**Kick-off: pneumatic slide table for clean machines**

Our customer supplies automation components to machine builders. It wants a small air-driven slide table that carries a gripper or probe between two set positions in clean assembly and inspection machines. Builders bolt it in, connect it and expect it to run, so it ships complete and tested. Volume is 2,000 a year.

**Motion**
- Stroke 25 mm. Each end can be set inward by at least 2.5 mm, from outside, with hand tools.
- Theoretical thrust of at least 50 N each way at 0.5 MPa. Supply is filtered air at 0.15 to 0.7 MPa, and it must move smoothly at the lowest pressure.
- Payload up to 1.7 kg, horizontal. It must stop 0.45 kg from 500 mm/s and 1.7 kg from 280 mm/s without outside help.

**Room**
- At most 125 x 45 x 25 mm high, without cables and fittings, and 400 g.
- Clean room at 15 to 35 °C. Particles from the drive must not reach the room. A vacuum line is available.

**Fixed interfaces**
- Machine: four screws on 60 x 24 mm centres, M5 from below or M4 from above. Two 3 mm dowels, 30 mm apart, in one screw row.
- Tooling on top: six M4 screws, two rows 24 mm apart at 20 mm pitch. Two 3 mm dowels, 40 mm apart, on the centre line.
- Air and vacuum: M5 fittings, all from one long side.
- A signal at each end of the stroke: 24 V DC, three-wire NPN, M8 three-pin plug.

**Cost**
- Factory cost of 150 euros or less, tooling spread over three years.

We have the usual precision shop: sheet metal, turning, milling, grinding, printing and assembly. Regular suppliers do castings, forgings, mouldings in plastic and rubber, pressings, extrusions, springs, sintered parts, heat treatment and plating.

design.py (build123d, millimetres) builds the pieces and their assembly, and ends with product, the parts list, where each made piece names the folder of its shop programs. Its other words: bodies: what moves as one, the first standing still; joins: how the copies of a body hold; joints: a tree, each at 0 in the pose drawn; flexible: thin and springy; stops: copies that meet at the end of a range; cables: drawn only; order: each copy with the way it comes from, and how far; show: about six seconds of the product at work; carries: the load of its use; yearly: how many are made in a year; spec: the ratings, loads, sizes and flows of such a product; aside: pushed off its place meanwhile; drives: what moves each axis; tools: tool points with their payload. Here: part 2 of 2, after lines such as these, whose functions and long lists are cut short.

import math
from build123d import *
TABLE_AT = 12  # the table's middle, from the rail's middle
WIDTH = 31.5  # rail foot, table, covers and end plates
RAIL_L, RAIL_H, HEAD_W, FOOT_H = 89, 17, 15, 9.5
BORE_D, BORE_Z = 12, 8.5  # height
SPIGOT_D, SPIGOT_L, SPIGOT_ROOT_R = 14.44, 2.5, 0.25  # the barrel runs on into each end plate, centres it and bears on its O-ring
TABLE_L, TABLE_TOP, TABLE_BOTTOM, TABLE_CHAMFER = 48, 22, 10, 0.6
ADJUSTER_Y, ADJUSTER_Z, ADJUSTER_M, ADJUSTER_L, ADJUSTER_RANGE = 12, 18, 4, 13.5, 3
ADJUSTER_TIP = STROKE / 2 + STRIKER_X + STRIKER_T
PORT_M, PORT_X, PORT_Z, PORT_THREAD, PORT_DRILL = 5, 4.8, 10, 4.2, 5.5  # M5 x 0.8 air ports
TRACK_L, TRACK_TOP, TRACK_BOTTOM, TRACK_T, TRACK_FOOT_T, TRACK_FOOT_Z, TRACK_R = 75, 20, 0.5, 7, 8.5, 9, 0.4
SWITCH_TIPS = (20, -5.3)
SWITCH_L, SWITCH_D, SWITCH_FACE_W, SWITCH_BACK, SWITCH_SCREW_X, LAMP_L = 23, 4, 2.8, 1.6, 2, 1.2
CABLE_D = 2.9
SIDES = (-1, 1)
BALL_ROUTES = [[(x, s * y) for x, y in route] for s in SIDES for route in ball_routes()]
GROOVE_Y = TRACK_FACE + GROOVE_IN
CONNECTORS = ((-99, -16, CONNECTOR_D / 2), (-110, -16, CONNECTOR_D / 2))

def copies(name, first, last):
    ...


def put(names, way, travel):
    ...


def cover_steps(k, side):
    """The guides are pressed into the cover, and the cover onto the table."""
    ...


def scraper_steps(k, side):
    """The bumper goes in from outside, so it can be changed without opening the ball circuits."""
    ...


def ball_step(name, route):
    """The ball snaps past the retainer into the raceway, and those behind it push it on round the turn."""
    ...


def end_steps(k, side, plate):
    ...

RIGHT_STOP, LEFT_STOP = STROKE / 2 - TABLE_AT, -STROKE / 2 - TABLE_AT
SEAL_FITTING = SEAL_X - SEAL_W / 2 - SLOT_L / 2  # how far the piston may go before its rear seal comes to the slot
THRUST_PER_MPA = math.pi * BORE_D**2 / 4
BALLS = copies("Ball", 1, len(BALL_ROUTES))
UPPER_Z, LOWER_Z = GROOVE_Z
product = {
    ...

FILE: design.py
    # Thrust at 0.5 MPa and at 0.7 MPa. The stops' 0.076 J pairs load with speed: 0.45 kg at 500 mm/s, 1.7 kg at 280 mm/s.
    "drives": [{"joint": "slide", "by": ["Rail-1", "Piston-1"], "rated": round(0.5 * THRUST_PER_MPA), "peak": round(0.7 * THRUST_PER_MPA), "speed": 500, "brake": False}],
    "tools": [{"on": "Table-1", "at": [TABLE_AT, 0, TABLE_TOP], "payload_kg": 1.7}],
    "carries": [{"on": ["Table-1"], "newtons": 17}],
    # Air: 0.15 to 0.7 MPa from the machine's 5/2 valve to the two side ports; its dump valve is the stop circuit.
    # The machine also guards the gaps that close between carriage and end plates.
    # 24 V DC from the machine's input module, 10 mA for each switch and 40 mA at most on each output (pin 1 plus, 3 minus, 4 signal):
    #   upper switch, right end of the stroke: first cable, to Cable plug-1
    #   lower switch, left end of the stroke: second cable, to Cable plug-2
    "cables": [
        {"d": CABLE_D, "finish": "#b4b3a9 plastic", "through": [
            ["frame", [SWITCH_TIPS[0] - SWITCH_L, GROOVE_Y, UPPER_Z], [-1, 0, 0]], ["frame", [-TRACK_L / 2, GROOVE_Y, UPPER_Z], [-1, 0, 0]],
            ["frame", [-50, -20, 19.5], [-1, 0.15, 0.27]], ["frame", [-61, -20, 22], [-1, -0.3, 0.15]], ["frame", [-77, -32.5, 23], [-1, -0.8, -0.1]],
            ["frame", [-89, -37, 18], [-1, 0.1, -0.65]], ["frame", [-97.5, -28, 8.5], [-0.3, 1, -0.6]], ["frame", list(CONNECTORS[0]), [0, 1, 0]]]},
        {"d": CABLE_D, "finish": "#b4b3a9 plastic", "through": [
            ["frame", [SWITCH_TIPS[1] - SWITCH_L, GROOVE_Y, LOWER_Z], [-1, 0, 0]], ["frame", [-TRACK_L / 2, -25.5, LOWER_Z], [-1, -0.65, 0]],
            ["frame", [-52.5, -37, 13.3], [-1, -0.82, 0.17]], ["frame", [-68, -48, 16.5], [-1, -0.35, 0.12]], ["frame", [-80, -49, 15.5], [-1, 0, -0.3]],
            ["frame", [-103, -40, 7], [-0.7, 0.7, -0.25]], ["frame", list(CONNECTORS[1]), [0, 1, 0]]]},
    ],
    "order": [
        {"put": ["Rail-1"]},
        # No seal crosses the slot or the vacuum passage: the piston goes in bare end first, until that groove stands out for its seal
        {"group": "piston", "steps": [{"put": ["Piston-1"]}, put("Piston seal-1", [-1, 0, 0], 6)]}, put("@piston", [-1, 0, 0], 95),
        {**put("Piston seal-2", [1, 0, 0], 10), "aside": {name: [SEAL_FITTING - TABLE_AT, 0, 0] for name in ("Piston-1", "Piston seal-1")}},
        # The carriage is screwed shut before the first ball goes in
        {"group": "carriage", "steps": [
            {"put": ["Table-1"]}, put(copies("Magnet", 1, 2), [0, -1, 0], 5), put("Magnet holder-1", [0, -1, 0], 5), put(copies("Holder screw", 1, 2), [0, -1, 0], 6),
            *cover_steps(1, -1), *cover_steps(2, 1),
            {"put": ["Ball retainer-1"], "path": [[0, 5, 0], [0, 0, -8]]}, {"put": ["Ball retainer-2"], "path": [[0, -5, 0], [0, 0, -8]]},
            *scraper_steps(1, -1), *scraper_steps(2, 1), *[ball_step(name, route) for name, route in zip(BALLS, BALL_ROUTES)]]},
        put("@carriage", [1, 0, 0], 70), put("Drive pin-1", [0, 0, 1], 22),
        *end_steps(1, -1, "Left end plate-1"), *end_steps(2, 1, "Right end plate-1"),
        {"group": "switch rail", "steps": [{"put": ["Switch rail-1"]}, put("Vacuum O-ring-1", [0, 1, 0], 4)]},
        put("@switch rail", [0, -1, 0], 12), put(copies("Switch rail screw", 1, 2), [0, -1, 0], 16),
        put("Switch-1", [-1, 0, 0], 62), put("Switch-2", [-1, 0, 0], 38), put(copies("Switch set screw", 1, 2), [0, -1, 0], 8),
        put(copies("Cable plug", 1, 2), [0, 0, 1], 12),  # plugs and set screws come fitted to the switches
    ],
    "show": [
        {"move": {"slide": LEFT_STOP}, "seconds": 1.2}, {"move": {"slide": RIGHT_STOP}, "seconds": 1.2}, {"move": {"slide": LEFT_STOP}, "seconds": 0.6},
        {"move": {"slide": RIGHT_STOP}, "seconds": 0.6}, {"move": {"slide": LEFT_STOP}, "seconds": 1.2}, {"move": {"slide": 0}, "seconds": 1.2}],
    "spec": {
        "grams": 355,
        "volts": 24,
        "flows": [
            {"of": "air", "bar": 7, "in": [s * (RAIL_L / 2 + PORT_X), 1 - WIDTH / 2, PORT_Z], "out": [s * (RAIL_L / 2 + SPIGOT_L), 0, BORE_Z], "bore": 1}
            for s in SIDES],
        # Working pressure (proof 10.5 bar), payload, and the blow on a stop: 0.076 J with the thrust at 0.7 MPa behind it
        "loads": [{"in": "Rail-1", "bar": 7}, {"on": "Table-1", "newtons": 17, "way": [0, 0, -1], "at": [TABLE_AT, 0, TABLE_TOP]},
                  {"on": "Adjuster-2", "newtons": 340, "way": [1, 0, 0], "at": [ADJUSTER_TIP, ADJUSTER_Y, ADJUSTER_Z]}],
        "mates": [["Left end plate-1", "M5"], ["Right end plate-1", "M5"], ["Switch rail-1", "M5"], ["Table-1", "M4"], ["Rail-1", "M5"]],
    },
}
